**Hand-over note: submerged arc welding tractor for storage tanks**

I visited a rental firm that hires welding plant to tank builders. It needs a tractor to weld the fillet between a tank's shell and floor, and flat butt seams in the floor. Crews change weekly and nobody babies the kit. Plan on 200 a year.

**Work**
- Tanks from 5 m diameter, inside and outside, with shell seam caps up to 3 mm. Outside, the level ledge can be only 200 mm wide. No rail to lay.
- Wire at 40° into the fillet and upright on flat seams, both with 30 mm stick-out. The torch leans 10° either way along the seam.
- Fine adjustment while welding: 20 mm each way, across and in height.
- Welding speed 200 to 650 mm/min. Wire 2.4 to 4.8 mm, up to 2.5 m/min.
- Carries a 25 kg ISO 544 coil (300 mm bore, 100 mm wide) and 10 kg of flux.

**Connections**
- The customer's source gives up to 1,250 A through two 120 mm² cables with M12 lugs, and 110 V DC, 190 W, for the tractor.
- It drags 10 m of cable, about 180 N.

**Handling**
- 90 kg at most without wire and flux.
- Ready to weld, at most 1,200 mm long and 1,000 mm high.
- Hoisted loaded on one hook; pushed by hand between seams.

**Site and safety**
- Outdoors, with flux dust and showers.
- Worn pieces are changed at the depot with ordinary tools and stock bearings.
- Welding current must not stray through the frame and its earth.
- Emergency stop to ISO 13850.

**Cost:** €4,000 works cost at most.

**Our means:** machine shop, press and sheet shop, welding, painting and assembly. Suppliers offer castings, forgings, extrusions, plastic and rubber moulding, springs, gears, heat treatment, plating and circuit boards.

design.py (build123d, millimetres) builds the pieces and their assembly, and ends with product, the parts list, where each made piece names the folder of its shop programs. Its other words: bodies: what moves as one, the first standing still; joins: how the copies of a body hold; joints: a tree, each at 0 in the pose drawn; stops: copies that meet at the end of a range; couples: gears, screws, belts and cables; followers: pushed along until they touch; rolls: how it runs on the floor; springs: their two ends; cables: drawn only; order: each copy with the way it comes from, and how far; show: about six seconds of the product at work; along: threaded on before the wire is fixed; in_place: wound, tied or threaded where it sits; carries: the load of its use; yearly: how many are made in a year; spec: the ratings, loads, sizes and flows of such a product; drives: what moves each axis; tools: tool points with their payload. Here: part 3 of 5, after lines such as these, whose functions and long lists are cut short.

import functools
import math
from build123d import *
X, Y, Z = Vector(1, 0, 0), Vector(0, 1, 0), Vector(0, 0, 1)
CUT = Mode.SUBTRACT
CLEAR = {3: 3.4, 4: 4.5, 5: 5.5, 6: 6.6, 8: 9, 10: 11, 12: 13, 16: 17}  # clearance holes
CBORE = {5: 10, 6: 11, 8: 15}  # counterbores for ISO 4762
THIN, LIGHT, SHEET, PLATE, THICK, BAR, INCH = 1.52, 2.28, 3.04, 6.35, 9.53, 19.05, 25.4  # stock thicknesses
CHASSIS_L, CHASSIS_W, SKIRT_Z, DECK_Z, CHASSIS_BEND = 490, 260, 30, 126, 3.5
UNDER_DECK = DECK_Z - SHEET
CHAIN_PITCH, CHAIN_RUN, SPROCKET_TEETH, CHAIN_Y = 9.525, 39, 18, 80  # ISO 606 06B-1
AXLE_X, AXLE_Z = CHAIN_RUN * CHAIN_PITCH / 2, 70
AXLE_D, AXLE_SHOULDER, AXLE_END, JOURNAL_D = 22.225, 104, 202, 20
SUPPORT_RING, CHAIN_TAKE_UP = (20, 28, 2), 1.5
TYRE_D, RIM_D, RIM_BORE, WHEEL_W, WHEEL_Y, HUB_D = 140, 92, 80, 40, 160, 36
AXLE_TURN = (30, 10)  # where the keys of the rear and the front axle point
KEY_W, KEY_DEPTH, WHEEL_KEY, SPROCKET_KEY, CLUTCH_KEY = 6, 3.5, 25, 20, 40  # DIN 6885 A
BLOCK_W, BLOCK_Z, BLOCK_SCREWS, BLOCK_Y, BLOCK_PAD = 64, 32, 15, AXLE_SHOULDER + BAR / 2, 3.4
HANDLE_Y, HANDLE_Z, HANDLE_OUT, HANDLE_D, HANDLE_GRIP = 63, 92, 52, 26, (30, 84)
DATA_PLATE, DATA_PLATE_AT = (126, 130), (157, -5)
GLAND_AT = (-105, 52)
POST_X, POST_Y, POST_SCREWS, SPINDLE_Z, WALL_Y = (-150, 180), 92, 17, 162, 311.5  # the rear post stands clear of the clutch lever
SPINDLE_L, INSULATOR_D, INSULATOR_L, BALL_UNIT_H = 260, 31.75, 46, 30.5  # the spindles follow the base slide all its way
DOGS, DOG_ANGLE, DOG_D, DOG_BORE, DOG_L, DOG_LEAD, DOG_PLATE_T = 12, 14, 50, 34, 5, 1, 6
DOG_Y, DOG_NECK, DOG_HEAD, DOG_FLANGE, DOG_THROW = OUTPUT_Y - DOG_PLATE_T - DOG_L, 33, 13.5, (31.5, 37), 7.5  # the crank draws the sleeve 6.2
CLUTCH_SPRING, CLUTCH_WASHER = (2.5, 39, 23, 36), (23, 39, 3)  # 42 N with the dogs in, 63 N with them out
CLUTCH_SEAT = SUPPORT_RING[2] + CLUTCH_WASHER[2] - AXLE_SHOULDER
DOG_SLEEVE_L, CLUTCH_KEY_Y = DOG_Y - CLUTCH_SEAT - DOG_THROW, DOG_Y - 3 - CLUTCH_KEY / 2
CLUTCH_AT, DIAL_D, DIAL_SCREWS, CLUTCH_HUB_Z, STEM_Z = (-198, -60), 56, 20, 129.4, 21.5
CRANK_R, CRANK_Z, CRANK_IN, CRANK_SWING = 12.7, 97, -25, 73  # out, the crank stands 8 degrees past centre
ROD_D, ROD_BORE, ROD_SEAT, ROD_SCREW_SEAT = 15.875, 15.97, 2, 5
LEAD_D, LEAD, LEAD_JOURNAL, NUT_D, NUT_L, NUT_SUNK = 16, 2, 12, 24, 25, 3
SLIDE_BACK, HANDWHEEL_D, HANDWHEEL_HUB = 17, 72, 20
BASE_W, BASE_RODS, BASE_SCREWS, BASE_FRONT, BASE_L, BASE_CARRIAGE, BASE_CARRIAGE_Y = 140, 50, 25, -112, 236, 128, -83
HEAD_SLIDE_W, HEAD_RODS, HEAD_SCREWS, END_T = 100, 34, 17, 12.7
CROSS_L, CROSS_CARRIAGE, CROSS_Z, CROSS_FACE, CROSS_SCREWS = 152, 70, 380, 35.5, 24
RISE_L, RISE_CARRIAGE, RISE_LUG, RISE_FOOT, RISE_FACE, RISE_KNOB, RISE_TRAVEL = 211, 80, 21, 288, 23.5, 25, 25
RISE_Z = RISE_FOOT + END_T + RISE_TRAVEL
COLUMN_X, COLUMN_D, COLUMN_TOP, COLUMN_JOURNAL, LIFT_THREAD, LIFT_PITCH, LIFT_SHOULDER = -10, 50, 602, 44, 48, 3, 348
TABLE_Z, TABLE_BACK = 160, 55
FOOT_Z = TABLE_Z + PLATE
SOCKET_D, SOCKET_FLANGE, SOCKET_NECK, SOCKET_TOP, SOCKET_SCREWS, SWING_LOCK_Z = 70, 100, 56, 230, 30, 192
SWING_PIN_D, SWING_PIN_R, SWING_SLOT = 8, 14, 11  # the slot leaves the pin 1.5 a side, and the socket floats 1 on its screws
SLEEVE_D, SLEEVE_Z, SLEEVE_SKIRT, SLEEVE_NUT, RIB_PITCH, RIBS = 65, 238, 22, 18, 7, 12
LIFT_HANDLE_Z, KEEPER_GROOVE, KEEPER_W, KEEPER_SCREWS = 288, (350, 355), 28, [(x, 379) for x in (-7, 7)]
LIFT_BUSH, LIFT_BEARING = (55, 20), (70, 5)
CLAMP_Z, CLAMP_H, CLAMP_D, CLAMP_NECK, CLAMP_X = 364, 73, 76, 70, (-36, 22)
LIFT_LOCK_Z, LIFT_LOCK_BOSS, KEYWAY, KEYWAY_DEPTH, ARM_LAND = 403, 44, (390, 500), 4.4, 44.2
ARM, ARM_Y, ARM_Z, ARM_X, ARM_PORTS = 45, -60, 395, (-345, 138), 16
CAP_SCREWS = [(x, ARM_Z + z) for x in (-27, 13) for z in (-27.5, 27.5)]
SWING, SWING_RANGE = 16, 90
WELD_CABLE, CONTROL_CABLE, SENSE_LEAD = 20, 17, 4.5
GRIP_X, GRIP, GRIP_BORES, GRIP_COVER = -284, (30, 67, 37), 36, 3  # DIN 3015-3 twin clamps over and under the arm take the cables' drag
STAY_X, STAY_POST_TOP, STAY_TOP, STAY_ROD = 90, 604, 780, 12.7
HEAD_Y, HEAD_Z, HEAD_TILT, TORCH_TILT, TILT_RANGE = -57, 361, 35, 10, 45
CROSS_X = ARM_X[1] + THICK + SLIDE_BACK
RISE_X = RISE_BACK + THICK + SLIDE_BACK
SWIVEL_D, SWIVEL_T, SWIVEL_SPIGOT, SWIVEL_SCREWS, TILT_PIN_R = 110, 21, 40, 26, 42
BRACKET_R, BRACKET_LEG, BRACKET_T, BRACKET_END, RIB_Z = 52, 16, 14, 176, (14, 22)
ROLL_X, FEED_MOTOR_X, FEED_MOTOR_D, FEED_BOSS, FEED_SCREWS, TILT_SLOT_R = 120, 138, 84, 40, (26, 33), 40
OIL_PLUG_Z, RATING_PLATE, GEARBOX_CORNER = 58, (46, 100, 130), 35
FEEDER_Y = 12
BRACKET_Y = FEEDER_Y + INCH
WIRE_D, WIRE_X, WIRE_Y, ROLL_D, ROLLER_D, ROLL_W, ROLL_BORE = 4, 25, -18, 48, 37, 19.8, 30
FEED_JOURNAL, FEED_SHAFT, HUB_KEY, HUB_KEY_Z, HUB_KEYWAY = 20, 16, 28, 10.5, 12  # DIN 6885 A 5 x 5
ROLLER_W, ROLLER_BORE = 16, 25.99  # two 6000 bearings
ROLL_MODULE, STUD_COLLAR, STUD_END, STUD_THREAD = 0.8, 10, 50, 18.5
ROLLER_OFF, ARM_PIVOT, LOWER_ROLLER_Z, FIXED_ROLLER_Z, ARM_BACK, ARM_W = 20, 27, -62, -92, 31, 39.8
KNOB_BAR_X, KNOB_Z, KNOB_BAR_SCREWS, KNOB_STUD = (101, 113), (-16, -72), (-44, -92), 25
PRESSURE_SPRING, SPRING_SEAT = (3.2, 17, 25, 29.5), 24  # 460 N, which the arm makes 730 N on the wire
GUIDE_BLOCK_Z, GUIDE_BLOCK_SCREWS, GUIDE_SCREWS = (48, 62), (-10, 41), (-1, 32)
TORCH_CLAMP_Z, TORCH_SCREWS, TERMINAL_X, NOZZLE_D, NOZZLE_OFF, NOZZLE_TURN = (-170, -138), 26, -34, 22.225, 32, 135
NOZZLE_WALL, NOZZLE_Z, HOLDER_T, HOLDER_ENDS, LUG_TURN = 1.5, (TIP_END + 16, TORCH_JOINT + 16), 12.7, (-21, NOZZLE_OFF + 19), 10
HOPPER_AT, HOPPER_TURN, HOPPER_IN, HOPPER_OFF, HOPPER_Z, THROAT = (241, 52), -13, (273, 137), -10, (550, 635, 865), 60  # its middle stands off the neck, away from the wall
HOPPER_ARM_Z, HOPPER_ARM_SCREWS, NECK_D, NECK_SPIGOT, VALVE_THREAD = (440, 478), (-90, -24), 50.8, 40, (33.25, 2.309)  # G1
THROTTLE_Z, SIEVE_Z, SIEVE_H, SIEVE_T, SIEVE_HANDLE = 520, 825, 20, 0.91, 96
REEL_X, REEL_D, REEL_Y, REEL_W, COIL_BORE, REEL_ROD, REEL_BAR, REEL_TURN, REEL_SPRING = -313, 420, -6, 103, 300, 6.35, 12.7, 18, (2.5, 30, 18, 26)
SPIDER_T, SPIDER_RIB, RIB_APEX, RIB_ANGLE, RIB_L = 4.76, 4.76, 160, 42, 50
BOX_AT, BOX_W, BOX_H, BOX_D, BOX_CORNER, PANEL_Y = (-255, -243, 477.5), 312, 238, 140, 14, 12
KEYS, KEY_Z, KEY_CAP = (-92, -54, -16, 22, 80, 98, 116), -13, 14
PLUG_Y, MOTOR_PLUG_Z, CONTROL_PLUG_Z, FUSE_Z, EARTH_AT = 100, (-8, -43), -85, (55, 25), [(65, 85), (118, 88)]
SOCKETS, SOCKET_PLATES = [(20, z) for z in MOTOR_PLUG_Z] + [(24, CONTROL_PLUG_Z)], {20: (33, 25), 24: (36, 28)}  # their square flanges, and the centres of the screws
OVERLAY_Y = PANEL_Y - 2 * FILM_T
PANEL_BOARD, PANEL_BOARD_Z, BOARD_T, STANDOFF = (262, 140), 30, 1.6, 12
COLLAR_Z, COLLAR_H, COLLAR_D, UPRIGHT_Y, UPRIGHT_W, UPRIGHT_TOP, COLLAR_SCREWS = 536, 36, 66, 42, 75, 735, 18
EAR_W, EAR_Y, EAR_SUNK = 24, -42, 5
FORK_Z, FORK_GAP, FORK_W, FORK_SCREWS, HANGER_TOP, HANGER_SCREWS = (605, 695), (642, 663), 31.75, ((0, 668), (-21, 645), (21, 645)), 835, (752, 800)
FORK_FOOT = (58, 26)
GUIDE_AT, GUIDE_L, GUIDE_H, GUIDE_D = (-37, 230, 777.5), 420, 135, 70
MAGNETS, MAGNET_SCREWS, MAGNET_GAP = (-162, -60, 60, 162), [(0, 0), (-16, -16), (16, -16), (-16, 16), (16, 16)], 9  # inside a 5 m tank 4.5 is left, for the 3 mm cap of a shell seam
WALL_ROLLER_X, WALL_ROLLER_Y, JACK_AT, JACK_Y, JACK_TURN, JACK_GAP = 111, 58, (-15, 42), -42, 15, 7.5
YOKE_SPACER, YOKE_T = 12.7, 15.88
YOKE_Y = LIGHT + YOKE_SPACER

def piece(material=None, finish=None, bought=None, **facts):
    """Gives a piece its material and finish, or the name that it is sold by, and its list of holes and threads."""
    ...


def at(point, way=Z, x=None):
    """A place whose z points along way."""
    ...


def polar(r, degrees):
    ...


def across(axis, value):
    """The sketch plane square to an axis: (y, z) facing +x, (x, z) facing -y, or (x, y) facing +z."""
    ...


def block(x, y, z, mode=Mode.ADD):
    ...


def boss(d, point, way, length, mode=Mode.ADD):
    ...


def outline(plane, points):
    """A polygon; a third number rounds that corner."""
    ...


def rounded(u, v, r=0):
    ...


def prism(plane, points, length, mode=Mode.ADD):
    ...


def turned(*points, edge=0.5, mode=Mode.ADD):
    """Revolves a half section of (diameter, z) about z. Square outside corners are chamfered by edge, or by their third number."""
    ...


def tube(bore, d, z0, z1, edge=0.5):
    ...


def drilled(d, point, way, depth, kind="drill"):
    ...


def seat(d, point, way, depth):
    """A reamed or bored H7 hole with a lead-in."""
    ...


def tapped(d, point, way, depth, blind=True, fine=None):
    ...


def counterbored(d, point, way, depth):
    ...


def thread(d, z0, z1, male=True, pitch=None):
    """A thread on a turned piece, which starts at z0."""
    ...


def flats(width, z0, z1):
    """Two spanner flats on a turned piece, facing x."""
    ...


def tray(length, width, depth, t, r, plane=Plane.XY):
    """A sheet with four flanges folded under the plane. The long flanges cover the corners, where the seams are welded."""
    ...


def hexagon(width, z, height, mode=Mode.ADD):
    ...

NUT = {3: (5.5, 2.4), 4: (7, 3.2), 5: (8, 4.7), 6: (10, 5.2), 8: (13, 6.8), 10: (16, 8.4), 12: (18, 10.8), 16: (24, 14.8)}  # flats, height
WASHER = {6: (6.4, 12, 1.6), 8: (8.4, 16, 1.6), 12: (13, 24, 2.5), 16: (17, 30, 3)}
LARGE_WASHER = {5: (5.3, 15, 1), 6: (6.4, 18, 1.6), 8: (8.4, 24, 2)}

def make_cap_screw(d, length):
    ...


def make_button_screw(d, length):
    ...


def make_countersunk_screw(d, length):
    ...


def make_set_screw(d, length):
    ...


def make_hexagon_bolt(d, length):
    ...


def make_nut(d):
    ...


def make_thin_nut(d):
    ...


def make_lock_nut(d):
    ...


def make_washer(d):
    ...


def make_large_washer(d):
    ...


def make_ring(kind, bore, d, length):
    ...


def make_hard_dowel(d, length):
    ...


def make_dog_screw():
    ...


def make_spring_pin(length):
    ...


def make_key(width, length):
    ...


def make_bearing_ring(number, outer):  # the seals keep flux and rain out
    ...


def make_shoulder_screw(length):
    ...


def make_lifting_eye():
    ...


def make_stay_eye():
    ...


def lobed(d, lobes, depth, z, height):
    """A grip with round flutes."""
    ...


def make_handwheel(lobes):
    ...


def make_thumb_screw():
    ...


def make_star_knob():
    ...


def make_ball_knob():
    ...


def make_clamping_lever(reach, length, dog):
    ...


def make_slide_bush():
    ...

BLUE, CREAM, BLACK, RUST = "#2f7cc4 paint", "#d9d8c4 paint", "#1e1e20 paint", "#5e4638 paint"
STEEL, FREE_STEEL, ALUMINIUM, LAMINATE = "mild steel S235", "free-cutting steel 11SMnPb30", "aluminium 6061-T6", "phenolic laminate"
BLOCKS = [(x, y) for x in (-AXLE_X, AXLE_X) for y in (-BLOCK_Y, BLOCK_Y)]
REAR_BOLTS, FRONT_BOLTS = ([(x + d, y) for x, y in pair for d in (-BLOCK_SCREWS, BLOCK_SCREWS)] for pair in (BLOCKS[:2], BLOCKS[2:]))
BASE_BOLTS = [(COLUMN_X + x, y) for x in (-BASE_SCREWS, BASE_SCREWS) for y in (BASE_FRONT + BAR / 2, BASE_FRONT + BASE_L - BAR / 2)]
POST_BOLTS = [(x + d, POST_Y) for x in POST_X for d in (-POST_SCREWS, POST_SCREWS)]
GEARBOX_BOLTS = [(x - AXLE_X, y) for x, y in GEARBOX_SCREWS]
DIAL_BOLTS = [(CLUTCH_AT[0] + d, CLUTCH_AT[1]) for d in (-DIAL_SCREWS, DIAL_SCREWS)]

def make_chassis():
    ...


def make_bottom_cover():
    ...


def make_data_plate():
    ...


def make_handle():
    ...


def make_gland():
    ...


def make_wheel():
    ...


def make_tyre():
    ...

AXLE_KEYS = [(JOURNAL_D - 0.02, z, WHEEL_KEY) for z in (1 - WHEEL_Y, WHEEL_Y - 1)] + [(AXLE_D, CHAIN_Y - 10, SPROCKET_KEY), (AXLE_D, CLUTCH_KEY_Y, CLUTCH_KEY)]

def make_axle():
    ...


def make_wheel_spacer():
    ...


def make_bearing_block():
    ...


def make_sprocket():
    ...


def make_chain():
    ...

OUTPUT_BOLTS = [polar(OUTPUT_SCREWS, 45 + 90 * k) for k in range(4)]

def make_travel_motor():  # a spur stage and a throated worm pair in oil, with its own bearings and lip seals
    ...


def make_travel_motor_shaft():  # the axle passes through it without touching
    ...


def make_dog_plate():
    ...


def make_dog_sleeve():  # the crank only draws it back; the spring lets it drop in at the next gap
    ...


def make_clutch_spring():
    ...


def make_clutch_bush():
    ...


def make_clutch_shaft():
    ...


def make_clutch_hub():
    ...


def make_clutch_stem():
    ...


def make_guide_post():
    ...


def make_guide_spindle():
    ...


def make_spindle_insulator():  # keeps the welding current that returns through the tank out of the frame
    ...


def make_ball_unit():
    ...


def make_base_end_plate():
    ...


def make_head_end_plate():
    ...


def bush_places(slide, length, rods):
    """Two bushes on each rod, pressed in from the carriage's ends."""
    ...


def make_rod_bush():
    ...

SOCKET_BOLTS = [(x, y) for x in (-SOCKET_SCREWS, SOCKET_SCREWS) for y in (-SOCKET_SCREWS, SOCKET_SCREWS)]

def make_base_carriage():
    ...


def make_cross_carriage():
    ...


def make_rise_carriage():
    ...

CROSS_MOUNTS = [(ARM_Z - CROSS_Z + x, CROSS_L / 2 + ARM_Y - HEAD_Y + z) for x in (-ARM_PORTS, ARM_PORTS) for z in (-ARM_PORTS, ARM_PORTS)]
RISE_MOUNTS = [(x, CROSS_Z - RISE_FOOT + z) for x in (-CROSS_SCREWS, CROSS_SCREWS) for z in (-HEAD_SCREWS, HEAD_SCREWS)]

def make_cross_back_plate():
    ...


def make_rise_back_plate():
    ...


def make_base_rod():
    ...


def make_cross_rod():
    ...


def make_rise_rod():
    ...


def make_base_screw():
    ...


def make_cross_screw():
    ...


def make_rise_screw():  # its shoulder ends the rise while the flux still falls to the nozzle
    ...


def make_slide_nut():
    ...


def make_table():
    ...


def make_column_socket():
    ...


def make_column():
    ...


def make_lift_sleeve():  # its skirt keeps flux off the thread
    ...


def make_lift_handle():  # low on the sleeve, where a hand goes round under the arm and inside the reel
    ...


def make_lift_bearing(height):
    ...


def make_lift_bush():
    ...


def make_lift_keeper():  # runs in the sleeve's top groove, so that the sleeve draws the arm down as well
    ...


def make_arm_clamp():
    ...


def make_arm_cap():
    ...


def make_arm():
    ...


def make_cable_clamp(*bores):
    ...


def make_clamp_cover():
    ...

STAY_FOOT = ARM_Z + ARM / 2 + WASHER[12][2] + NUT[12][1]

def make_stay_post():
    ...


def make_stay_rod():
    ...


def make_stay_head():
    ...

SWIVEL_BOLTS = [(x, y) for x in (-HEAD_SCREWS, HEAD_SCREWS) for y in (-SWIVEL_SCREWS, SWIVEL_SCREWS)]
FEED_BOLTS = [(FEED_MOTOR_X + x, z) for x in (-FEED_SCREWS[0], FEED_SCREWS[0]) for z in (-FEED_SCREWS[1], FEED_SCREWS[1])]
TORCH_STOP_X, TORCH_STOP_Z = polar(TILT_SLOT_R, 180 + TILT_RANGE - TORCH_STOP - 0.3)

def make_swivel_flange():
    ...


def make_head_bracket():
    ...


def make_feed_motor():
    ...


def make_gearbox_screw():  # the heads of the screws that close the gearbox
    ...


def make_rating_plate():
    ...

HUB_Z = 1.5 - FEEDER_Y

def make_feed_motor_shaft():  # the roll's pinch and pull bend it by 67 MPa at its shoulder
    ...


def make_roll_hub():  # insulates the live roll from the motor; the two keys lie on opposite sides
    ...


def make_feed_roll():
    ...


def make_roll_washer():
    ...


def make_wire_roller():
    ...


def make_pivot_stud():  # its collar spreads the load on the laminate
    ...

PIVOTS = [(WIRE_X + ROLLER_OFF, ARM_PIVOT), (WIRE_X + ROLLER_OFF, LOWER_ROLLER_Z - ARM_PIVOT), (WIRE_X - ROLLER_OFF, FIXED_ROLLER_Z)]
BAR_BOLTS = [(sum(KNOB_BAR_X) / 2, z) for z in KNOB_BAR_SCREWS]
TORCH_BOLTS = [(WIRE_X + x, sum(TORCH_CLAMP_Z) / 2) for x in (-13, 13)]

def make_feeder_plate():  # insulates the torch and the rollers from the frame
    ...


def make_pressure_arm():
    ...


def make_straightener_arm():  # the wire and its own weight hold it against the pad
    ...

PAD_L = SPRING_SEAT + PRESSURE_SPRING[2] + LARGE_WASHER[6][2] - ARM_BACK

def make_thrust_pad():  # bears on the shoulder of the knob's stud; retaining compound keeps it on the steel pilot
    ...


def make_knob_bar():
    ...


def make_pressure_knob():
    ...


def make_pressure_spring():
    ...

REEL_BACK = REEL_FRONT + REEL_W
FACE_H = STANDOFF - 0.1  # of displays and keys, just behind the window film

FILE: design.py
@piece("PC", "#9aa0b0 plastic", "tact switch 12 x 12 with square cap, 12 V 50 mA")
def make_key_switch():
    with BuildPart() as key:
        block((-6, 6), (-6, 6), (0, 7))
        prism(across("z", 7), rounded((-KEY_CAP / 2, KEY_CAP / 2), (-KEY_CAP / 2, KEY_CAP / 2), 1.5), FACE_H - 7)
    return key.part


ENCODER = "rotary encoder EC11, 20 detents, 6 mm flatted shaft, 5 V"


@piece("steel", "zinc steel", ENCODER, grams=4)
def make_encoder():
    with BuildPart() as encoder:
        block((-6, 6), (-6, 6), (0, 6.5))
        tube(6.1, 7, 6.5, STANDOFF + 0.5, 0)
    return encoder.part


@piece("aluminium", "aluminium", ENCODER, grams=2)
def make_encoder_shaft():
    with BuildPart() as shaft:
        boss(6, (0, 0, 6.5), Z, 19.5)
        block((1.5, 3), (-3, 3), (16, 26), CUT)
    return shaft.part


@piece("ABS", "#2a8fe0 plastic", "control knob 20 x 21, push-on, for a 6 mm flatted shaft")
def make_dial_knob():
    with BuildPart() as knob:
        turned((0, 0), (22, 0), (22, 2), (19, 4), (0, 4), edge=0)
        lobed(19, 14, 0.6, 4, 13)
        turned((0, 17), (17, 17), (17, 21), (0, 21), edge=1)
        boss(6, (0, 0, 0), Z, 13, CUT)
        block((1.5, 3.2), (-3, 3), (3, 13))
        block((-0.4, 0.4), (2, 9), (20.5, 21), CUT)
    return knob.part


def panel_unit(d, depth, head):
    """A threaded barrel through the panel, under a head of (diameter, height) steps."""
    turned((0, -depth), (d, -depth), (d, 0), *head, (0, head[-1][1]), edge=0.8)
    thread(d, 0, -12, pitch=1)


def push_button():
    with BuildPart() as button:
        panel_unit(16, 28, [(24, 0), (24, 6), (20, 6), (20, 12)])
    return button.part


@piece("PC", "#2a8fe0 plastic", "panel push button 16 mm, blue, 1 NO, 24 V 1 A")
def make_start_button():
    return push_button()


@piece("PC", "#e8261c plastic", "panel push button 16 mm, red, 1 NO, 24 V 1 A")
def make_stop_button():
    return push_button()


@piece("PC", "#1878c0 plastic", "panel push button 12 mm with blue boot, 1 NO, 24 V 1 A")
def make_inching_button():
    with BuildPart() as button:
        panel_unit(12, 22, [(18, 0), (18, 3), (16, 3), (15, 11), (11, 13)])
    return button.part


MUSHROOM = "emergency stop button 22 mm, 40 mm head, twist release, 2 NC, 110 V DC 3 A"


@piece("PC", "#d03a44 plastic", MUSHROOM)
def make_mushroom_button():
    with BuildPart() as button:
        panel_unit(22, 16, [(29, 0), (29, 8), (24, 8), (24, 15), (38, 17)])
        lobed(40, 20, 0.8, 17, 8)
        turned((0, 25), (37, 25), (30, 28), (14, 29.5), (0, 29.5), edge=0)
    return button.part


@piece("PA6", "black plastic", MUSHROOM, grams=35)
def make_contact_block():
    with BuildPart() as contacts:
        tube(0, 30, 0, 16)
        block((-15, 15), (-20, 20), (16, 46))
        boss(22, (0, 0, 0), Z, 15.5, CUT)
        thread(22, 0, 15, False, 1)
    return contacts.part


@piece("brass", "nickel", "panel nut M{} x {}")
def make_panel_nut(d, pitch):
    with BuildPart() as nut:
        hexagon(d + 4 if d > 12 else 14, 0, 3)
        boss(d, (0, 0, 0), Z, 3, CUT)
        thread(d, 0, 3, False, pitch)
    return nut.part


@piece("bakelite", "black plastic", "panel fuse holder 5 x 20 with fuse {} A, 250 V")
def make_fuse_holder(amps):
    with BuildPart() as holder:
        panel_unit(12, 30, [(16, 0), (16, 3), (13, 3), (13, 9)])
    return holder.part


@piece("zinc", "#26262a paint", "round panel socket {} mm with square flange, {} pins, 250 V 10 A")
def make_socket(d, pins):
    side, centres = SOCKET_PLATES[d]
    with BuildPart() as socket:
        turned((0, -16), (d, -16), (d, 0), (d + 2, 0), (d + 2, 14), (0, 14), edge=0.8)
        with BuildSketch():
            RectangleRounded(side, side, 4)
            with GridLocations(centres, centres, 2, 2):
                Circle(CLEAR[3] / 2, mode=CUT)
        extrude(amount=3)
        thread(d + 2, 14, 3, pitch=1)
    return socket.part


def plug(d):
    with BuildPart() as shell:
        lobed(d + 8, 18, 0.6, 0, 14)
        turned((0, 14), (d + 3, 14), (d + 3, 18), (d + 6, 18), (d + 5, 44), (d, 46), (d, 50), (d + 4, 50), (d + 4, 62), (d - 4, 66), (0, 66))
        for side in (-1, 1):  # ears of the cable clamp
            boss(7, (side * (d / 2 + 2), -6, 56), Y, 12)
        boss(d + 2, (0, 0, 0), Z, 10, CUT)
        thread(d + 2, 0, 10, False, 1)
    return shell.part


@piece("zinc", "#a88e74 paint", "round cable plug 20 mm, 7 pins, keyed, with cable clamp, 250 V 10 A", grams=70)
def make_motor_plug():
    return plug(20)


@piece("zinc", "#38383c paint", "round cable plug 24 mm, 12 pins, keyed, with cable clamp, 250 V 10 A", grams=100)
def make_control_plug():
    return plug(24)


# ---------------------------------------------------------------- wall guide: the bracket on the column's axis, the housing on the middle of its face

HANGER_X, PIVOT_Y = COLUMN_X - GUIDE_AT[0], GUIDE_AT[1] - INCH / 2
HANGER_BOLTS = [(HANGER_X, z - GUIDE_AT[2]) for z in HANGER_SCREWS]
MAGNET_BOLTS = [(x + u, v) for x in MAGNETS for u, v in MAGNET_SCREWS]
GUIDE_IN = GUIDE_H / 2 - LIGHT


@piece(STEEL, BLACK)
def make_guide_collar():
    with BuildPart() as collar:
        with BuildSketch() as plan:
            Circle(COLLAR_D / 2)
            with Locations((0, UPRIGHT_Y / 2)):
                Rectangle(56, UPRIGHT_Y)
            with Locations((0, EAR_Y / 2)):
                Rectangle(EAR_W, -EAR_Y)
            fillet([v for v in plan.vertices() if abs(math.hypot(v.X, v.Y) - COLLAR_D / 2) < 0.01 and abs(v.Y) > 1], 7)
        extrude(amount=COLLAR_H)
        boss(COLLAR_H, (-EAR_W / 2, EAR_Y, COLLAR_H / 2), X, EAR_W)
        seat(COLUMN_D + 0.05, (0, 0, COLLAR_H), -Z, COLLAR_H)
        block((-1, 1), (EAR_Y - COLLAR_H, 0), (0, COLLAR_H), CUT)
        drilled(CLEAR[8], (EAR_W / 2, EAR_Y, COLLAR_H / 2), -X, EAR_W)
        drilled(CBORE[8] - 1.5, (EAR_W / 2, EAR_Y, COLLAR_H / 2), -X, EAR_SUNK, "flat")
        for x in (-COLLAR_SCREWS, COLLAR_SCREWS):
            tapped(8, (x, UPRIGHT_Y, COLLAR_H / 2), -Y, 13)
    return collar.part


@piece(ALUMINIUM, "#d6cdbe paint")
def make_guide_upright():
    half = UPRIGHT_W / 2
    with BuildPart() as upright:
        prism(across("y", INCH), [(-half, COLLAR_Z + 2), (half, COLLAR_Z + 2), (half, UPRIGHT_TOP, half - 1), (-half, UPRIGHT_TOP, half - 1)], INCH)
        drilled(30, (0, 0, UPRIGHT_TOP - 25), Y, INCH, "pocket")
        for x, z in FORK_SCREWS:
            counterbored(8, (x, 0, z), Y, INCH)
        for x in (-COLLAR_SCREWS, COLLAR_SCREWS):
            drilled(CLEAR[8], (x, 0, COLLAR_Z + COLLAR_H / 2), Y, INCH)
    return upright.part


@piece(ALUMINIUM, "#d6cdbe paint")
def make_guide_fork():
    (low, top), root, end = FORK_Z, UPRIGHT_Y + INCH, PIVOT_Y + 12
    with BuildPart() as fork:
        shape = [(root, low + 15), (root + 60, low + 15, 20), (root + 85, low, 20), (end, low, 2), (end, FORK_GAP[0], 1), (end - 42, FORK_GAP[0], 10), (end - 42, FORK_GAP[1], 10), (end, FORK_GAP[1], 1),
                 (end, top, 2), (root + 85, top, 20), (root + 60, top - 12, 20), (root, top - 12)]
        prism(across("x", -FORK_W / 2), shape, FORK_W)
        block((-FORK_FOOT[0] / 2, FORK_FOOT[0] / 2), (root, root + FORK_FOOT[1]), (low + 15, top - 12))
        drilled(CLEAR[12], (0, PIVOT_Y, top), -Z, top - low)
        for x, z in FORK_SCREWS:
            tapped(8, (x, root, z), Y, 20.5)
    return fork.part


@piece(ALUMINIUM, CREAM)
def make_guide_hanger():
    half = FORK_W / 2
    with BuildPart() as hanger:
        prism(across("y", INCH / 2), [(-half, FORK_Z[1]), (half, FORK_Z[1]), (half, HANGER_TOP, 15), (-half, HANGER_TOP, 15)], INCH)
        tapped(12, (0, 0, FORK_Z[1]), Z, 24)
        for z in HANGER_SCREWS:
            counterbored(8, (0, -INCH / 2, z), Y, INCH)
    return hanger.part


@piece(STEEL, "#d5dac6 paint")
def make_guide_housing():
    with BuildPart() as housing:
        tray(GUIDE_L, GUIDE_H, GUIDE_D, LIGHT, LIGHT, across("y", 0))
        with BuildSketch(across("y", LIGHT)):
            for d, places in ((15, MAGNET_BOLTS), (CLEAR[8], HANGER_BOLTS), (CLEAR[16], [JACK_AT])):
                with Locations(*places):
                    Circle(d / 2)
        extrude(amount=LIGHT, mode=CUT)
        for x in (-WALL_ROLLER_X, WALL_ROLLER_X):
            boss(CLEAR[8], (x, WALL_ROLLER_Y, -GUIDE_H), Z, 2 * GUIDE_H, CUT)
    return housing.part


@piece(STEEL, "zinc steel")
def make_magnet_yoke():
    with BuildPart() as yoke:
        prism(across("y", YOKE_T), [(-195, -34, 4), (195, -34, 4), (195, 34, 4), (60, 34, 10), (35, 60, 10), (-50, 60, 10), (-75, 34, 10), (-195, 34, 4)], YOKE_T)
        for x, z in MAGNET_BOLTS:
            drilled(CLEAR[6], (x, 0, z), Y, YOKE_T)
        for x, z in HANGER_BOLTS:
            tapped(8, (x, 0, z), Y, YOKE_T, False)
        tapped(16, (JACK_AT[0], 0, JACK_AT[1]), Y, YOKE_T, False)
    return yoke.part


@piece("neodymium in a steel shell", "nickel", "block pot magnet 50 x 100 x 42, five M6 holes, 230 N at 9 mm", grams=1450)
def make_magnet():
    depth = WALL_Y - MAGNET_GAP - GUIDE_AT[1] - YOKE_Y - YOKE_T
    with BuildPart() as magnet:
        prism(across("z", 0), rounded((-25, 25), (-50, 50), 3), depth)
        for x, y in MAGNET_SCREWS:
            tapped(6, (x, y, 0), Z, 12)
    return magnet.part


@piece(FREE_STEEL, "zinc steel")
def make_yoke_spacer():
    with BuildPart() as spacer:
        tube(CLEAR[8], BAR, 0, YOKE_SPACER)
    return spacer.part


@piece(FREE_STEEL, "zinc steel")
def make_roller_axle():
    with BuildPart() as axle:
        turned((0, -GUIDE_IN), (INCH, -GUIDE_IN), (INCH, -7), (20.01, -7), (20.01, 7), (19.9, 9), (19.9, GUIDE_IN - 0.2), (0, GUIDE_IN - 0.2))
        tapped(8, (0, 0, -GUIDE_IN), Z, 16)
        tapped(8, (0, 0, GUIDE_IN - 0.2), -Z, 16)
    return axle.part


WALL_ROLLER = "guide roller 47 x 14, bore 20, insulating polyamide tyre on a sealed ball bearing, 1 kN"


@piece("bearing steel 100Cr6", "steel", WALL_ROLLER, grams=20)
def make_wall_roller_ring():
    with BuildPart() as ring:
        tube(20, 26.5, 0, 14, 0.3)
    return ring.part


@piece("PA6", "white plastic", WALL_ROLLER, grams=35)
def make_wall_roller_tyre():  # keeps the welding current that returns through the tank out of the frame
    with BuildPart() as tyre:
        tube(26.7, 47, 0, 14, 0.8)
    return tyre.part


@piece(FREE_STEEL, "zinc steel")
def make_roller_sleeve():
    with BuildPart() as sleeve:
        tube(20.5, INCH, 7, GUIDE_IN)
    return sleeve.part


@piece("steel C45", "blackened steel")
def make_jack_screw():  # pushes the magnets off the wall
    tip = WALL_Y - GUIDE_AT[1] - JACK_GAP
    with BuildPart() as screw:
        turned((0, JACK_Y - 24), (12, JACK_Y - 24, 1.2), (12, JACK_Y - 7), (9.4, JACK_Y - 7), (9.4, JACK_Y - 3.5), (12, JACK_Y - 3.5), (12, JACK_Y), (16, JACK_Y), (16, -4), (13, -4), (13, 0), (16, 0), (16, 40, 1.3), (13, 40), (13, tip, 2), (0, tip))
        thread(12, JACK_Y - 24, JACK_Y - 7)
        thread(16, 40, 0)
        flats(10, JACK_Y - 24, JACK_Y)
    return screw.part


@piece(STEEL, "#55524f paint")
def make_release_lever():
    with BuildPart() as lever:
        with BuildSketch() as shape:
            add(outline(Plane.XY, [(-17, -84, 10), (17, -84, 10), (17, 42, 2), (9, 39, 2), (-3, 57, 3), (-13, 57, 3), (-17, 30, 10)]))
            with BuildSketch(mode=CUT):
                Circle(6.15)
                Rectangle(10.25, 20, mode=Mode.INTERSECT)
        extrude(amount=7.94)
    return lever.part


# ---------------------------------------------------------------- where the links stand

REAR, FRONT = (at((x, 0, AXLE_Z), Y, X.rotate(Axis.Y, -turn)) for x, turn in zip((-AXLE_X, AXLE_X), AXLE_TURN))
GEARBOX = Pos(-AXLE_X, 0, AXLE_Z)
OUTPUT = REAR * Rot(0, 0, 180 / DOGS)

DOG_PLATE = OUTPUT * at((0, 0, DOG_Y + DOG_L), -Z, X)
CLUTCH = Pos(*CLUTCH_AT, 0)
BASE = at((COLUMN_X, BASE_FRONT, DECK_Z + SLIDE_BACK), Y, -X)
FOOT = Pos(COLUMN_X, 0, 0)
BOOM = FOOT * Rot(0, 0, SWING)
STAY = BOOM * Pos(STAY_X, ARM_Y, 0)
CROSS = BOOM * at((CROSS_X, HEAD_Y - CROSS_L / 2, CROSS_Z), Y, Z)
RISE = BOOM * at((RISE_X, HEAD_Y, RISE_FOOT), Z, -Y)
SWIVEL = BOOM * at((RISE_X + RISE_FACE, HEAD_Y, HEAD_Z), X, Y)
BRACKET = BOOM * Pos(RISE_X + RISE_FACE, HEAD_Y, HEAD_Z) * Rot(HEAD_TILT, 0, 0)
FEED_MOTOR_AT = BRACKET * at((FEED_MOTOR_X, BRACKET_Y + BRACKET_T, 0), Y, X)
LEVEL = BRACKET * Pos(ROLL_X, 0, 0)
FEEDER = LEVEL * Rot(0, -TORCH_TILT, 0)
ROLL = FEEDER * at((0, 0, 0), -Y, X)
TORCH = FEEDER * Pos(WIRE_X, WIRE_Y, 0)
NOZZLE = TORCH * Rot(0, 0, NOZZLE_TURN)
ARMS = [FEEDER * Pos(WIRE_X + ROLLER_OFF, WIRE_Y, 0), FEEDER * Pos(WIRE_X + ROLLER_OFF, WIRE_Y, LOWER_ROLLER_Z) * Rot(180, 0, 0)]
ROLLERS = [FEEDER * at((WIRE_X + side * ROLLER_OFF, WIRE_Y, z), -Y, X) for side, z in ((1, 0), (1, LOWER_ROLLER_Z), (-1, FIXED_ROLLER_Z))]
STUDS = [FEEDER * at((x, FEEDER_Y, z), -Y, X) for x, z in PIVOTS]
SPRING_X = (WIRE_X + ROLLER_OFF + SPRING_SEAT, WIRE_X + ROLLER_OFF + SPRING_SEAT + PRESSURE_SPRING[2])
TERMINAL = FEEDER * at((TERMINAL_X, WIRE_Y + 0.4, sum(TORCH_CLAMP_Z) / 2), -Y, -X) * Rot(0, 0, LUG_TURN)
SENSE = TERMINAL * Pos(0, 0, 4) * Rot(0, 0, 90)
LUGS = [TERMINAL, TERMINAL * at((0, 0, -10), -Z, X)]
HOPPER = BOOM * Pos(*HOPPER_AT, 0) * Rot(0, 0, HOPPER_TURN)
VALVE_AT = BOOM * Pos(*HOPPER_AT, HOPPER_ARM_Z[0] - 1)
REEL = BOOM * at((REEL_X, 0, ARM_Z), Y, X) * Rot(0, 0, -REEL_TURN)
BOX = BOOM * Pos(*BOX_AT)
GUIDE = Pos(*GUIDE_AT)
JACK = GUIDE * at((JACK_AT[0], 0, JACK_AT[1]), Y, -X.rotate(Axis.Y, -JACK_TURN))
WALL_ROLLERS = [GUIDE * Pos(x, WALL_ROLLER_Y, 0) for x in (-WALL_ROLLER_X, WALL_ROLLER_X)]
BLOCK_AT = [at((x, math.copysign(AXLE_SHOULDER, y), AXLE_Z), Y * -math.copysign(1, y), X * math.copysign(1, y)) for x, y in BLOCKS]
HUBS = [axle * at((0, 0, side * WHEEL_Y), Z * side, X) for axle in (REAR, FRONT) for side in (-1, 1)]
AXLES, HUB_BODIES = ["rear axle", "front axle"], ["rear axle"] * 2 + ["front axle"] * 2
BASE_ENDS = [BASE, BASE * Pos(0, 0, BASE_L) * Rot(0, 180, 0)]
HEAD_ENDS = [CROSS, CROSS * Pos(0, 0, CROSS_L) * Rot(0, 180, 0), RISE * Pos(0, 0, RISE_L) * Rot(0, 180, 0), RISE]
END_BODIES = ["arm"] * 2 + ["cross slide"] * 2
CARRIAGES = [BASE * Pos(0, 0, BASE_CARRIAGE_Y - BASE_FRONT), CROSS * Pos(0, 0, (CROSS_L - CROSS_CARRIAGE) / 2), RISE * Pos(0, 0, RISE_Z - RISE_FOOT)]
HANDWHEELS = [end * at((0, 0, -neck), -Z, X) for end, neck in ((BASE, 1), (CROSS, 1), (HEAD_ENDS[2], RISE_KNOB))]
SCREW_BODIES, DIAL_BODIES = ["base screw", "cross screw", "rise screw"], ["current dial", "voltage dial", "speed dial"]
ARM_BODIES, ROLLER_BODIES, WALL_BODIES = ["pressure arm", "straightener arm"], ["pressure roller", "straightener roller", "fixed roller"], ["rear wall roller", "front wall roller"]
INSULATOR_Y = WALL_Y - BALL_UNIT_H - INSULATOR_L
SPINDLE_Y = INSULATOR_Y + 16 - SPINDLE_L
SPINDLE_BODIES, SPINDLE_KNOB_Y = ["rear spindle", "front spindle"], SPINDLE_Y + 17
GRIPS = [BOOM * Pos(GRIP_X, ARM_Y, ARM_Z + side * (ARM + GRIP[2]) / 2) for side in (1, -1)]
COVERS = [grip * at((0, 0, side * GRIP[2] / 2), Z * side, X) for grip, side in zip(GRIPS, (1, -1))]
KNOBS = [FEEDER * at((SPRING_X[1] + LARGE_WASHER[6][2] + KNOB_STUD, WIRE_Y, z), X) for z in KNOB_Z]
TORCH_STOP_AT = LEVEL * at((TORCH_STOP_X, BRACKET_Y, TORCH_STOP_Z), -Y)
ROLLER_BEARINGS = [roller * Pos(0, 0, z) for roller in ROLLERS for z in (-ROLLER_W / 2, 0)]
SPIDERS = [REEL * Pos(0, 0, z + SPIDER_T / 2) for z in (REEL_Y, REEL_BACK)]
SIEVE = HOPPER * Pos(0, HOPPER_OFF, SIEVE_Z)
GUIDE_TOP = GUIDE_BLOCK_Z[1] + LIGHT
BOARD_Y = PANEL_Y + STANDOFF


def facing(x, z, y=OVERLAY_Y):
    """A place in the control box that faces the operator."""
    return BOX * at((x, y, z), -Y, X)


def behind(x, z, y=PANEL_Y + THIN):
    return BOX * at((x, y, z), Y, X)


def beside(z, y=PLUG_Y, inside=False):
    """A place on the box's right wall."""
    return BOX * at((BOX_W / 2 - THIN * inside, y, z), -X if inside else X, Z)


EARTHS = [beside(z, y, True) for y, z in EARTH_AT]
EARTH_RINGS = [earth * Pos(0, 0, 4.6 + 0.8 * k) * Rot(0, 0, turn) for earth, link in zip(EARTHS, (90, -90)) for k, turn in enumerate((180, link))]  # one points down, one to the other screw
PIECES, BODIES, PLACES = {}, {"frame": []}, {}


def put(name, part, body, places):
    """Copies of a piece on one body, or each on the body listed for it."""
    places = places if isinstance(places, list) else [places]
    PIECES[name] = part.facts
    for k, place in enumerate(places):
        BODIES.setdefault(body if isinstance(body, str) else body[k], []).append(f"{name}-{k + 1}")
        PLACES[f"{name}-{k + 1}"] = place
    return [place * part for place in places]


if __name__ == "__main__":
    assembly = Compound(children=[
        *put("Chassis", make_chassis(), "frame", Location()),  # Chassis
        *put("Bottom cover", make_bottom_cover(), "frame", Pos(0, 0, BLOCK_Z - THIN)),  # Bottom cover
        *put("Bottom cover screw", make_button_screw(5, 10), "frame", [at((x, y, BLOCK_Z - THIN), -Z) for x, y in BLOCKS]),  # Bottom cover screw
        *put("Data plate", make_data_plate(), "frame", Pos(*DATA_PLATE_AT, DECK_Z)),  # Data plate
        *put("Handle", make_handle(), "frame", Pos(-CHASSIS_L / 2, 0, HANDLE_Z) * Rot(0, 0, 180)),  # Handle
        *put("Handle washer", make_large_washer(8), "frame", [at((SHEET - CHASSIS_L / 2, y, HANDLE_Z), X) for y in (-HANDLE_Y, HANDLE_Y)]),  # Handle washer
        *put("Handle screw", make_cap_screw(8, 20), "frame", [at((SHEET + LARGE_WASHER[8][2] - CHASSIS_L / 2, y, HANDLE_Z), X) for y in (-HANDLE_Y, HANDLE_Y)]),  # Handle screw
        *put("Cable gland", make_gland(), "frame", Pos(*GLAND_AT, DECK_Z)),  # Cable gland
        *put("Gland nut", make_panel_nut(16, 1.5), "frame", at((*GLAND_AT, UNDER_DECK), -Z)),  # Gland nut
        *put("Bearing block", make_bearing_block(), "frame", BLOCK_AT),  # Bearing block
        *put("Rear block screw", make_button_screw(6, 16), "frame", [Pos(x, y, DECK_Z) for x, y in REAR_BOLTS]),  # Rear block screw
        *put("Front block washer", make_washer(6), "frame", [Pos(x, y, DECK_Z) for x, y in FRONT_BOLTS]),  # Front block washer
        *put("Front block screw", make_cap_screw(6, 16), "frame", [Pos(x, y, DECK_Z + WASHER[6][2]) for x, y in FRONT_BOLTS]),  # Front block screw
        *put("Axle bearing outer", make_bearing_ring(6204, True), "frame", [place * Pos(0, 0, -14) for place in BLOCK_AT]),  # Axle bearing outer
        *put("Axle bearing inner", make_bearing_ring(6204, False), HUB_BODIES, [place * Pos(0, 0, -14) for place in BLOCK_AT]),  # Axle bearing inner
        *put("Axle", make_axle(), AXLES, [REAR, FRONT]),  # Axle
        *put("Bearing support ring", make_ring("support ring DIN 988 S", *SUPPORT_RING), HUB_BODIES, BLOCK_AT),  # Bearing support ring
        *put("Wheel spacer", make_wheel_spacer(), HUB_BODIES, [hub * Pos(0, 0, AXLE_SHOULDER + 14 - WHEEL_Y) for hub in HUBS]),  # Wheel spacer
        *put("Wheel key", make_key(KEY_W, WHEEL_KEY), HUB_BODIES, [hub * Pos(AXLE_KEYS[0][0] / 2 - KEY_DEPTH, 0, -1) for hub in HUBS]),  # Wheel key
        *put("Wheel", make_wheel(), HUB_BODIES, HUBS),  # Wheel
        *put("Tyre", make_tyre(), HUB_BODIES, HUBS),  # Tyre
        *put("Wheel washer", make_ring("heavy washer", 13, 30, 6), HUB_BODIES, [hub * Pos(0, 0, WHEEL_W / 2) for hub in HUBS]),  # Wheel washer
        *put("Wheel nut", make_lock_nut(12), HUB_BODIES, [hub * Pos(0, 0, WHEEL_W / 2 + 6) for hub in HUBS]),  # Wheel nut
        *put("Sprocket key", make_key(KEY_W, SPROCKET_KEY), AXLES, [axle * Pos(AXLE_D / 2 - KEY_DEPTH, 0, CHAIN_Y - 10) for axle in (REAR, FRONT)]),  # Sprocket key
        *put("Sprocket", make_sprocket(), AXLES, [axle * Pos(0, 0, CHAIN_Y) for axle in (REAR, FRONT)]),  # Sprocket
        *put("Sprocket set screw", make_set_screw(6, 8), AXLES, [axle * at((0, AXLE_D / 2 + 8, CHAIN_Y - 14), Y) for axle in (REAR, FRONT)]),  # Sprocket set screw
        *put("Chain", make_chain(), "frame", at((0, CHAIN_Y, AXLE_Z), Y, X)),  # Chain
        *put("Clutch key", make_key(KEY_W, CLUTCH_KEY), "rear axle", REAR * Pos(AXLE_D / 2 - KEY_DEPTH, 0, CLUTCH_KEY_Y)),  # Clutch key
        *put("Dog sleeve", make_dog_sleeve(), "dog sleeve", REAR * Pos(0, 0, DOG_Y)),  # Dog sleeve
        *put("Clutch spring washer", make_ring("washer ISO 7089 M22,", *CLUTCH_WASHER), "rear axle", REAR * Pos(0, 0, CLUTCH_SEAT - CLUTCH_WASHER[2])),  # Clutch spring washer
        *put("Clutch spring", make_clutch_spring(), "rear axle", REAR * Pos(0, 0, CLUTCH_SEAT)),  # Clutch spring
        *put("Dog plate", make_dog_plate(), "rear axle", DOG_PLATE),  # Dog plate
        *put("Dog plate screw", make_button_screw(5, 12), "rear axle", [DOG_PLATE * Pos(x, y, 0) for x, y in OUTPUT_BOLTS]),  # Dog plate screw
        *put("Travel motor", make_travel_motor(), "frame", GEARBOX),  # Travel motor
        *put("Travel motor shaft", make_travel_motor_shaft(), "rear axle", OUTPUT),  # Travel motor shaft
        *put("Travel motor screw", make_button_screw(6, 12), "frame", [Pos(x, y, DECK_Z) for x, y in GEARBOX_BOLTS]),  # Travel motor screw
        *put("Clutch bush", make_clutch_bush(), "frame", CLUTCH * Pos(0, 0, DECK_Z)),  # Clutch bush
        *put("Clutch bush screw", make_button_screw(5, 16), "frame", [Pos(x, y, DECK_Z + 3) for x, y in DIAL_BOLTS]),  # Clutch bush screw
        *put("Clutch bush nut", make_lock_nut(5), "frame", [at((x, y, UNDER_DECK), -Z) for x, y in DIAL_BOLTS]),  # Clutch bush nut
        *put("Clutch shaft", make_clutch_shaft(), "clutch lever", CLUTCH),  # Clutch shaft
        *put("Crank pin", make_hard_dowel(8, 20), "clutch lever", CLUTCH * Pos(*polar(CRANK_R, CRANK_IN), CRANK_Z - 10)),  # Crank pin
        *put("Clutch hub", make_clutch_hub(), "clutch lever", CLUTCH * Pos(0, 0, CLUTCH_HUB_Z)),  # Clutch hub
        *put("Clutch hub pin", make_spring_pin(24), "clutch lever", CLUTCH * at((0, 0, CLUTCH_HUB_Z + 6), Y)),  # Clutch hub pin
        *put("Clutch stem", make_clutch_stem(), "clutch lever", CLUTCH * at((-INCH / 2 - 35, 0, CLUTCH_HUB_Z + STEM_Z), -X)),  # Clutch stem
        *put("Clutch ball", make_ball_knob(), "clutch lever", CLUTCH * at((-INCH / 2 - 70, 0, CLUTCH_HUB_Z + STEM_Z), -X)),  # Clutch ball
        *put("Guide post", make_guide_post(), "frame", [Pos(x, POST_Y, DECK_Z) for x in POST_X]),  # Guide post
        *put("Guide post screw", make_cap_screw(6, 16), "frame", [at((x, y, UNDER_DECK), -Z) for x, y in POST_BOLTS]),  # Guide post screw
        *put("Guide spindle", make_guide_spindle(), SPINDLE_BODIES, [at((x, SPINDLE_Y, SPINDLE_Z), -Y) for x in POST_X]),  # Guide spindle
        *put("Spindle lock nut", make_nut(16), "frame", [at((x, POST_Y + INCH / 2, SPINDLE_Z), Y) for x in POST_X]),  # Spindle lock nut
        *put("Spindle knob", make_star_knob(), SPINDLE_BODIES, [at((x, SPINDLE_KNOB_Y, SPINDLE_Z), -Y) for x in POST_X]),  # Spindle knob
        *put("Spindle insulator", make_spindle_insulator(), SPINDLE_BODIES, [at((x, INSULATOR_Y, SPINDLE_Z), Y) for x in POST_X]),  # Spindle insulator
        *put("Ball unit", make_ball_unit(), SPINDLE_BODIES, [at((x, INSULATOR_Y + INSULATOR_L, SPINDLE_Z), Y) for x in POST_X]),  # Ball unit
        *put("Spindle jam nut", make_thin_nut(16), [body for body in SPINDLE_BODIES for _ in range(2)], [at((x, y, SPINDLE_Z), way) for x in POST_X for y, way in ((SPINDLE_KNOB_Y, Y), (INSULATOR_Y, -Y))]),  # Spindle jam nut
        *put("Base end plate", make_base_end_plate(), "frame", BASE_ENDS),  # Base end plate
        *put("Base end screw", make_cap_screw(6, 16), "frame", [at((x, y, UNDER_DECK), -Z) for x, y in BASE_BOLTS]),  # Base end screw
        *put("Head end plate", make_head_end_plate(), END_BODIES, HEAD_ENDS),  # Head end plate
        *put("Cross end screw", make_cap_screw(6, 20), "arm", [end * at((x, -SLIDE_BACK - THICK, END_T / 2), -Y) for end in HEAD_ENDS[:2] for x in (-HEAD_SCREWS, HEAD_SCREWS)]),  # Cross end screw
        *put("Rise end screw", make_cap_screw(6, 20), "cross slide", [end * at((x, -SLIDE_BACK - THICK, END_T / 2), -Y) for end in HEAD_ENDS[2:] for x in (-HEAD_SCREWS, HEAD_SCREWS)]),  # Rise end screw
        *put("Slide bush", make_slide_bush(), ["frame"] * 2 + END_BODIES, [end * Pos(0, 0, BAR) for end in BASE_ENDS] + [end * Pos(0, 0, END_T) for end in HEAD_ENDS]),  # Slide bush
        *put("Base rod", make_base_rod(), "frame", [BASE * Pos(x, 0, BAR - ROD_SEAT) for x in (-BASE_RODS, BASE_RODS)]),  # Base rod
        *put("Cross rod", make_cross_rod(), "arm", [CROSS * Pos(x, 0, END_T - ROD_SEAT) for x in (-HEAD_RODS, HEAD_RODS)]),  # Cross rod
        *put("Rise rod", make_rise_rod(), "cross slide", [RISE * Pos(x, 0, END_T - ROD_SEAT) for x in (-HEAD_RODS, HEAD_RODS)]),  # Rise rod
        *put("Base rod screw", make_button_screw(8, 25), "frame", [end * at((x, 0, ROD_SCREW_SEAT), -Z) for end in BASE_ENDS for x in (-BASE_RODS, BASE_RODS)]),  # Base rod screw
        *put("Cross rod screw", make_button_screw(8, 20), "arm", [end * at((x, 0, ROD_SCREW_SEAT), -Z) for end in HEAD_ENDS[:2] for x in (-HEAD_RODS, HEAD_RODS)]),  # Cross rod screw
        *put("Rise rod screw", make_button_screw(8, 20), "cross slide", [end * at((x, 0, ROD_SCREW_SEAT), -Z) for end in HEAD_ENDS[2:] for x in (-HEAD_RODS, HEAD_RODS)]),  # Rise rod screw
        *put("Base screw", make_base_screw(), "base screw", BASE),  # Base screw
        *put("Cross screw", make_cross_screw(), "cross screw", CROSS),  # Cross screw
        *put("Rise screw", make_rise_screw(), "rise screw", HEAD_ENDS[2]),  # Rise screw
        *put("Base handwheel", make_handwheel(6), "base screw", HANDWHEELS[0]),  # Base handwheel
        *put("Head handwheel", make_handwheel(12), SCREW_BODIES[1:], HANDWHEELS[1:]),  # Head handwheel
        *put("Handwheel pin", make_spring_pin(24), SCREW_BODIES, [wheel * at((0, 0, HANDWHEEL_HUB / 2), X) for wheel in HANDWHEELS]),  # Handwheel pin
        *put("Base carriage", make_base_carriage(), "table", CARRIAGES[0]),  # Base carriage
        *put("Cross carriage", make_cross_carriage(), "cross slide", CARRIAGES[1]),  # Cross carriage
        *put("Rise carriage", make_rise_carriage(), "rise slide", CARRIAGES[2]),  # Rise carriage
        *put("Slide nut", make_slide_nut(), ["table", "cross slide", "rise slide"], [slide * Pos(0, 0, NUT_SUNK) for slide in CARRIAGES]),  # Slide nut
        *put("Base rod bush", make_rod_bush(), "table", bush_places(CARRIAGES[0], BASE_CARRIAGE, BASE_RODS)),  # Base rod bush
        *put("Cross rod bush", make_rod_bush(), "cross slide", bush_places(CARRIAGES[1], CROSS_CARRIAGE, HEAD_RODS)),  # Cross rod bush
        *put("Rise rod bush", make_rod_bush(), "rise slide", bush_places(CARRIAGES[2], RISE_CARRIAGE, HEAD_RODS)),  # Rise rod bush
        *put("Cross back plate", make_cross_back_plate(), "arm", CROSS),  # Cross back plate
        *put("Cross mount screw", make_countersunk_screw(6, 25), "arm", [CROSS * at((x, -SLIDE_BACK, z), Y) for x, z in CROSS_MOUNTS]),  # Cross mount screw
        *put("Rise back plate", make_rise_back_plate(), "cross slide", RISE),  # Rise back plate
        *put("Rise mount screw", make_countersunk_screw(6, 20), "cross slide", [RISE * at((x, -SLIDE_BACK, z), Y) for x, z in RISE_MOUNTS]),  # Rise mount screw
        *put("Table", make_table(), "table", FOOT * Pos(0, 0, TABLE_Z)),  # Table
        *put("Column socket", make_column_socket(), "table", FOOT),  # Column socket
        *put("Socket screw", make_cap_screw(8, 30), "table", [FOOT * Pos(x, y, FOOT_Z + 10) for x, y in SOCKET_BOLTS]),  # Socket screw
        *put("Swing lock", make_clamping_lever(80, 25, 4.5), "table", FOOT * at((0, 43, SWING_LOCK_Z), Y, X)),  # Swing lock
        *put("Column keeper", make_dog_screw(), "table", FOOT * at((-34.5, 0, SWING_LOCK_Z), -X)),  # Column keeper
        *put("Column", make_column(), "column", BOOM),  # Column
        *put("Swing pin", make_hard_dowel(SWING_PIN_D, 20), "column", BOOM * Pos(SWING_PIN_R, 0, FOOT_Z - 6)),  # Swing pin
        *put("Lifting eye", make_lifting_eye(), "column", FOOT * Pos(0, 0, COLUMN_TOP) * Rot(0, 0, SWING)),  # Lifting eye
        *put("Lift sleeve", make_lift_sleeve(), "lift sleeve", BOOM * Pos(0, 0, SLEEVE_Z)),  # Lift sleeve
        *put("Lift handle", make_lift_handle(), "lift sleeve", BOOM * at((0, SLEEVE_D / 2, LIFT_HANDLE_Z), Y)),  # Lift handle
        *put("Lift bearing washer", make_lift_bearing(1), "lift sleeve", BOOM * Pos(0, 0, CLAMP_Z)),  # Lift bearing washer
        *put("Lift bearing", make_lift_bearing(LIFT_BEARING[1] - 1), "arm", BOOM * Pos(0, 0, CLAMP_Z + 1)),  # Lift bearing
        *put("Arm clamp", make_arm_clamp(), "arm", BOOM),  # Arm clamp
        *put("Lift bush", make_lift_bush(), "arm", [BOOM * Pos(0, 0, CLAMP_Z + z) for z in (LIFT_BEARING[1], CLAMP_H - LIFT_BUSH[1] - 1)]),  # Lift bush
        *put("Lift keeper", make_lift_keeper(), "arm", BOOM),  # Lift keeper
        *put("Lift keeper screw", make_button_screw(5, 12), "arm", [BOOM * at((x, LIFT_LOCK_BOSS + SHEET, z), Y) for x, z in KEEPER_SCREWS]),  # Lift keeper screw
        *put("Lift lock", make_clamping_lever(80, 25, 4.5), "arm", BOOM * at((0, COLUMN_D / 2 - KEYWAY_DEPTH + 25, LIFT_LOCK_Z), Y, -X)),  # Lift lock
        *put("Arm", make_arm(), "arm", BOOM * Pos(0, ARM_Y, ARM_Z)),  # Arm
        *put("Arm cap", make_arm_cap(), "arm", BOOM * Pos(0, ARM_Y - ARM / 2, 0)),  # Arm cap
        *put("Arm cap screw", make_button_screw(5, 16), "arm", [BOOM * at((x, ARM_Y - ARM / 2 - 4.76, z), -Y) for x, z in CAP_SCREWS]),  # Arm cap screw
        *put("Weld cable clamp", make_cable_clamp(WELD_CABLE, WELD_CABLE), "arm", [GRIPS[0] * Rot(0, turn, 0) for turn in (180, 0)]),  # Weld cable clamp
        *put("Control cable clamp", make_cable_clamp(CONTROL_CABLE, SENSE_LEAD), "arm", [GRIPS[1] * Rot(0, turn, 0) for turn in (0, 180)]),  # Control cable clamp
        *put("Cable clamp cover", make_clamp_cover(), "arm", COVERS),  # Cable clamp cover
        *put("Cable clamp bolt", make_cap_screw(8, 140), "arm", COVERS[0] * Pos(0, 0, GRIP_COVER)),  # Cable clamp bolt
        *put("Cable clamp nut", make_lock_nut(8), "arm", COVERS[1] * Pos(0, 0, GRIP_COVER)),  # Cable clamp nut
        *put("Stay washer", make_washer(12), "arm", [STAY * at((0, 0, ARM_Z + side * ARM / 2), Z * side) for side in (1, -1)]),  # Stay washer
        *put("Stay bolt", make_hexagon_bolt(12, 80), "arm", STAY * at((0, 0, ARM_Z - ARM / 2 - WASHER[12][2]), -Z)),  # Stay bolt
        *put("Stay nut", make_nut(12), "arm", STAY * Pos(0, 0, STAY_FOOT - NUT[12][1])),  # Stay nut
        *put("Stay post", make_stay_post(), "arm", STAY),  # Stay post
        *put("Stay rod", make_stay_rod(), "arm", STAY),  # Stay rod
        *put("Stay thumb screw", make_thumb_screw(), "arm", STAY * at((-STAY_ROD / 2 - 10, 0, STAY_POST_TOP - 30), -X)),  # Stay thumb screw
        *put("Stay head", make_stay_head(), "arm", STAY * Pos(0, 0, STAY_TOP)),  # Stay head
        *put("Stay eye", make_stay_eye(), "arm", STAY * at((-11.12, 0, STAY_TOP), -X, Z)),  # Stay eye
        *put("Swivel flange", make_swivel_flange(), "rise slide", SWIVEL),  # Swivel flange
        *put("Swivel screw", make_cap_screw(6, 25), "rise slide", [SWIVEL * Pos(x, y, SWIVEL_T - 6.5) for x, y in SWIVEL_BOLTS]),  # Swivel screw
        *put("Tilt pin", make_hard_dowel(6, 16), "rise slide", SWIVEL * Pos(-TILT_PIN_R, 0, SWIVEL_T - 11)),  # Tilt pin
        *put("Head lock", make_clamping_lever(63, 35, 2), "rise slide", BRACKET * at((SWIVEL_T + BRACKET_LEG, 0, 0), X, -Y)),  # Head lock
        *put("Head bracket", make_head_bracket(), "head", BRACKET),  # Head bracket
        *put("Feed motor", make_feed_motor(), "head", FEED_MOTOR_AT),  # Feed motor
        *put("Gearbox screw", make_gearbox_screw(), "head", [FEED_MOTOR_AT * Pos(u * GEARBOX_CORNER, v * GEARBOX_CORNER, 8) for u in (-1, 1) for v in (-1, 1)]),  # Gearbox screw
        *put("Feed motor screw", make_cap_screw(6, 16), "head", [BRACKET * at((x, BRACKET_Y + 6.5, z), -Y) for x, z in FEED_BOLTS]),  # Feed motor screw
        *put("Oil plug", make_button_screw(5, 6), "head", FEED_MOTOR_AT * at((0, 1 - FEED_MOTOR_D / 2, OIL_PLUG_Z), -Y)),  # Oil plug
        *put("Rating plate", make_rating_plate(), "head", FEED_MOTOR_AT),  # Rating plate
        *put("Torch lock screw", make_cap_screw(8, 40), "head", LEVEL * at((-TILT_SLOT_R, FEEDER_Y - 2, 0), -Y)),  # Torch lock screw
        *put("Torch lock washer", make_large_washer(8), "head", LEVEL * at((-TILT_SLOT_R, FEEDER_Y, 0), -Y)),  # Torch lock washer
        *put("Torch stop screw", make_cap_screw(5, 10), "torch stop", TORCH_STOP_AT),  # Torch stop screw
        *put("Feed motor shaft", make_feed_motor_shaft(), "feed roll", ROLL),  # Feed motor shaft
        *put("Hub key", make_key(5, HUB_KEY), "feed roll", ROLL * Pos((FEED_SHAFT - 0.02) / 2 - 3, 0, HUB_KEY_Z)),  # Hub key
        *put("Roll hub", make_roll_hub(), "feed roll", ROLL * Pos(0, 0, HUB_Z)),  # Roll hub
        *put("Feed roll key", make_key(5, 12), "feed roll", ROLL * Rot(0, 0, 180) * Pos(ROLL_BORE / 2 - 3, 0, -WIRE_Y)),  # Feed roll key
        *put("Feed roll", make_feed_roll(), "feed roll", ROLL * Rot(0, 0, 180) * Pos(0, 0, -WIRE_Y)),  # Feed roll
        *put("Roll washer", make_roll_washer(), "feed roll", ROLL * Pos(0, 0, ROLL_W / 2 - WIRE_Y)),  # Roll washer
        *put("Roll nut", make_lock_nut(10), "feed roll", ROLL * Pos(0, 0, ROLL_W / 2 - WIRE_Y + 5)),  # Roll nut
        *put("Feeder plate", make_feeder_plate(), "torch", FEEDER),  # Feeder plate
        *put("Pressure arm", make_pressure_arm(), "pressure arm", ARMS[0]),  # Pressure arm
        *put("Straightener arm", make_straightener_arm(), "straightener arm", ARMS[1]),  # Straightener arm
        *put("Pivot stud", make_pivot_stud(), "torch", STUDS),  # Pivot stud
        *put("Pivot washer", make_large_washer(5), "torch", [stud * Pos(0, 0, STUD_END) for stud in STUDS]),  # Pivot washer
        *put("Pivot screw", make_button_screw(5, 10), "torch", [stud * Pos(0, 0, STUD_END + LARGE_WASHER[5][2]) for stud in STUDS]),  # Pivot screw
        *put("Wire roller", make_wire_roller(), ROLLER_BODIES, ROLLERS),  # Wire roller
        *put("Roller bearing outer", make_bearing_ring(6000, True), [body for body in ROLLER_BODIES for _ in range(2)], ROLLER_BEARINGS),  # Roller bearing outer
        *put("Roller bearing inner", make_bearing_ring(6000, False), [body for body in ARM_BODIES + ["torch"] for _ in range(2)], ROLLER_BEARINGS),  # Roller bearing inner
        *put("Roller spacer", make_ring("spacer ring", 10.2, 14, 2), [body for body in ARM_BODIES for _ in range(2)], [roller * at((0, 0, side * ROLLER_W / 2), Z * side) for roller in ROLLERS[:2] for side in (-1, 1)]),  # Roller spacer
        *put("Roller pin", make_shoulder_screw(40), ARM_BODIES, [roller * at((0, 0, -ARM_W / 2), -Z) for roller in ROLLERS[:2]]),  # Roller pin
        *put("Roller nut", make_lock_nut(8), ARM_BODIES, [roller * Pos(0, 0, 40 - ARM_W / 2) for roller in ROLLERS[:2]]),  # Roller nut
        *put("Fixed roller spacer", make_ring("spacer sleeve", 10.2, 14, 12), "torch", [ROLLERS[2] * at((0, 0, side * ROLLER_W / 2), Z * side) for side in (-1, 1)]),  # Fixed roller spacer
        *put("Knob bar", make_knob_bar(), "torch", FEEDER),  # Knob bar
        *put("Feeder back washer", make_washer(6), "torch", [FEEDER * at((x, BRACKET_Y, z), Y) for x, z in BAR_BOLTS + TORCH_BOLTS]),  # Feeder back washer
        *put("Feeder back screw", make_cap_screw(6, 35), "torch", [FEEDER * at((x, BRACKET_Y + WASHER[6][2], z), Y) for x, z in BAR_BOLTS + TORCH_BOLTS]),  # Feeder back screw
        *put("Pressure knob", make_pressure_knob(), ["torch", "straightener knob"], KNOBS),  # Pressure knob
        *put("Thrust pad", make_thrust_pad(), "straightener knob", KNOBS[1] * Pos(0, 0, -KNOB_STUD - PAD_L)),  # Thrust pad

        *put("Knob lock nut", make_thin_nut(10), "torch", [FEEDER * at((KNOB_BAR_X[1], WIRE_Y, z), X) for z in KNOB_Z]),  # Knob lock nut
        *put("Spring washer", make_large_washer(6), "torch", FEEDER * at((SPRING_X[1], WIRE_Y, KNOB_Z[0]), X)),  # Spring washer
        *put("Pressure spring", make_pressure_spring(), "torch", FEEDER * at((SPRING_X[0], WIRE_Y, KNOB_Z[0]), X)),  # Pressure spring
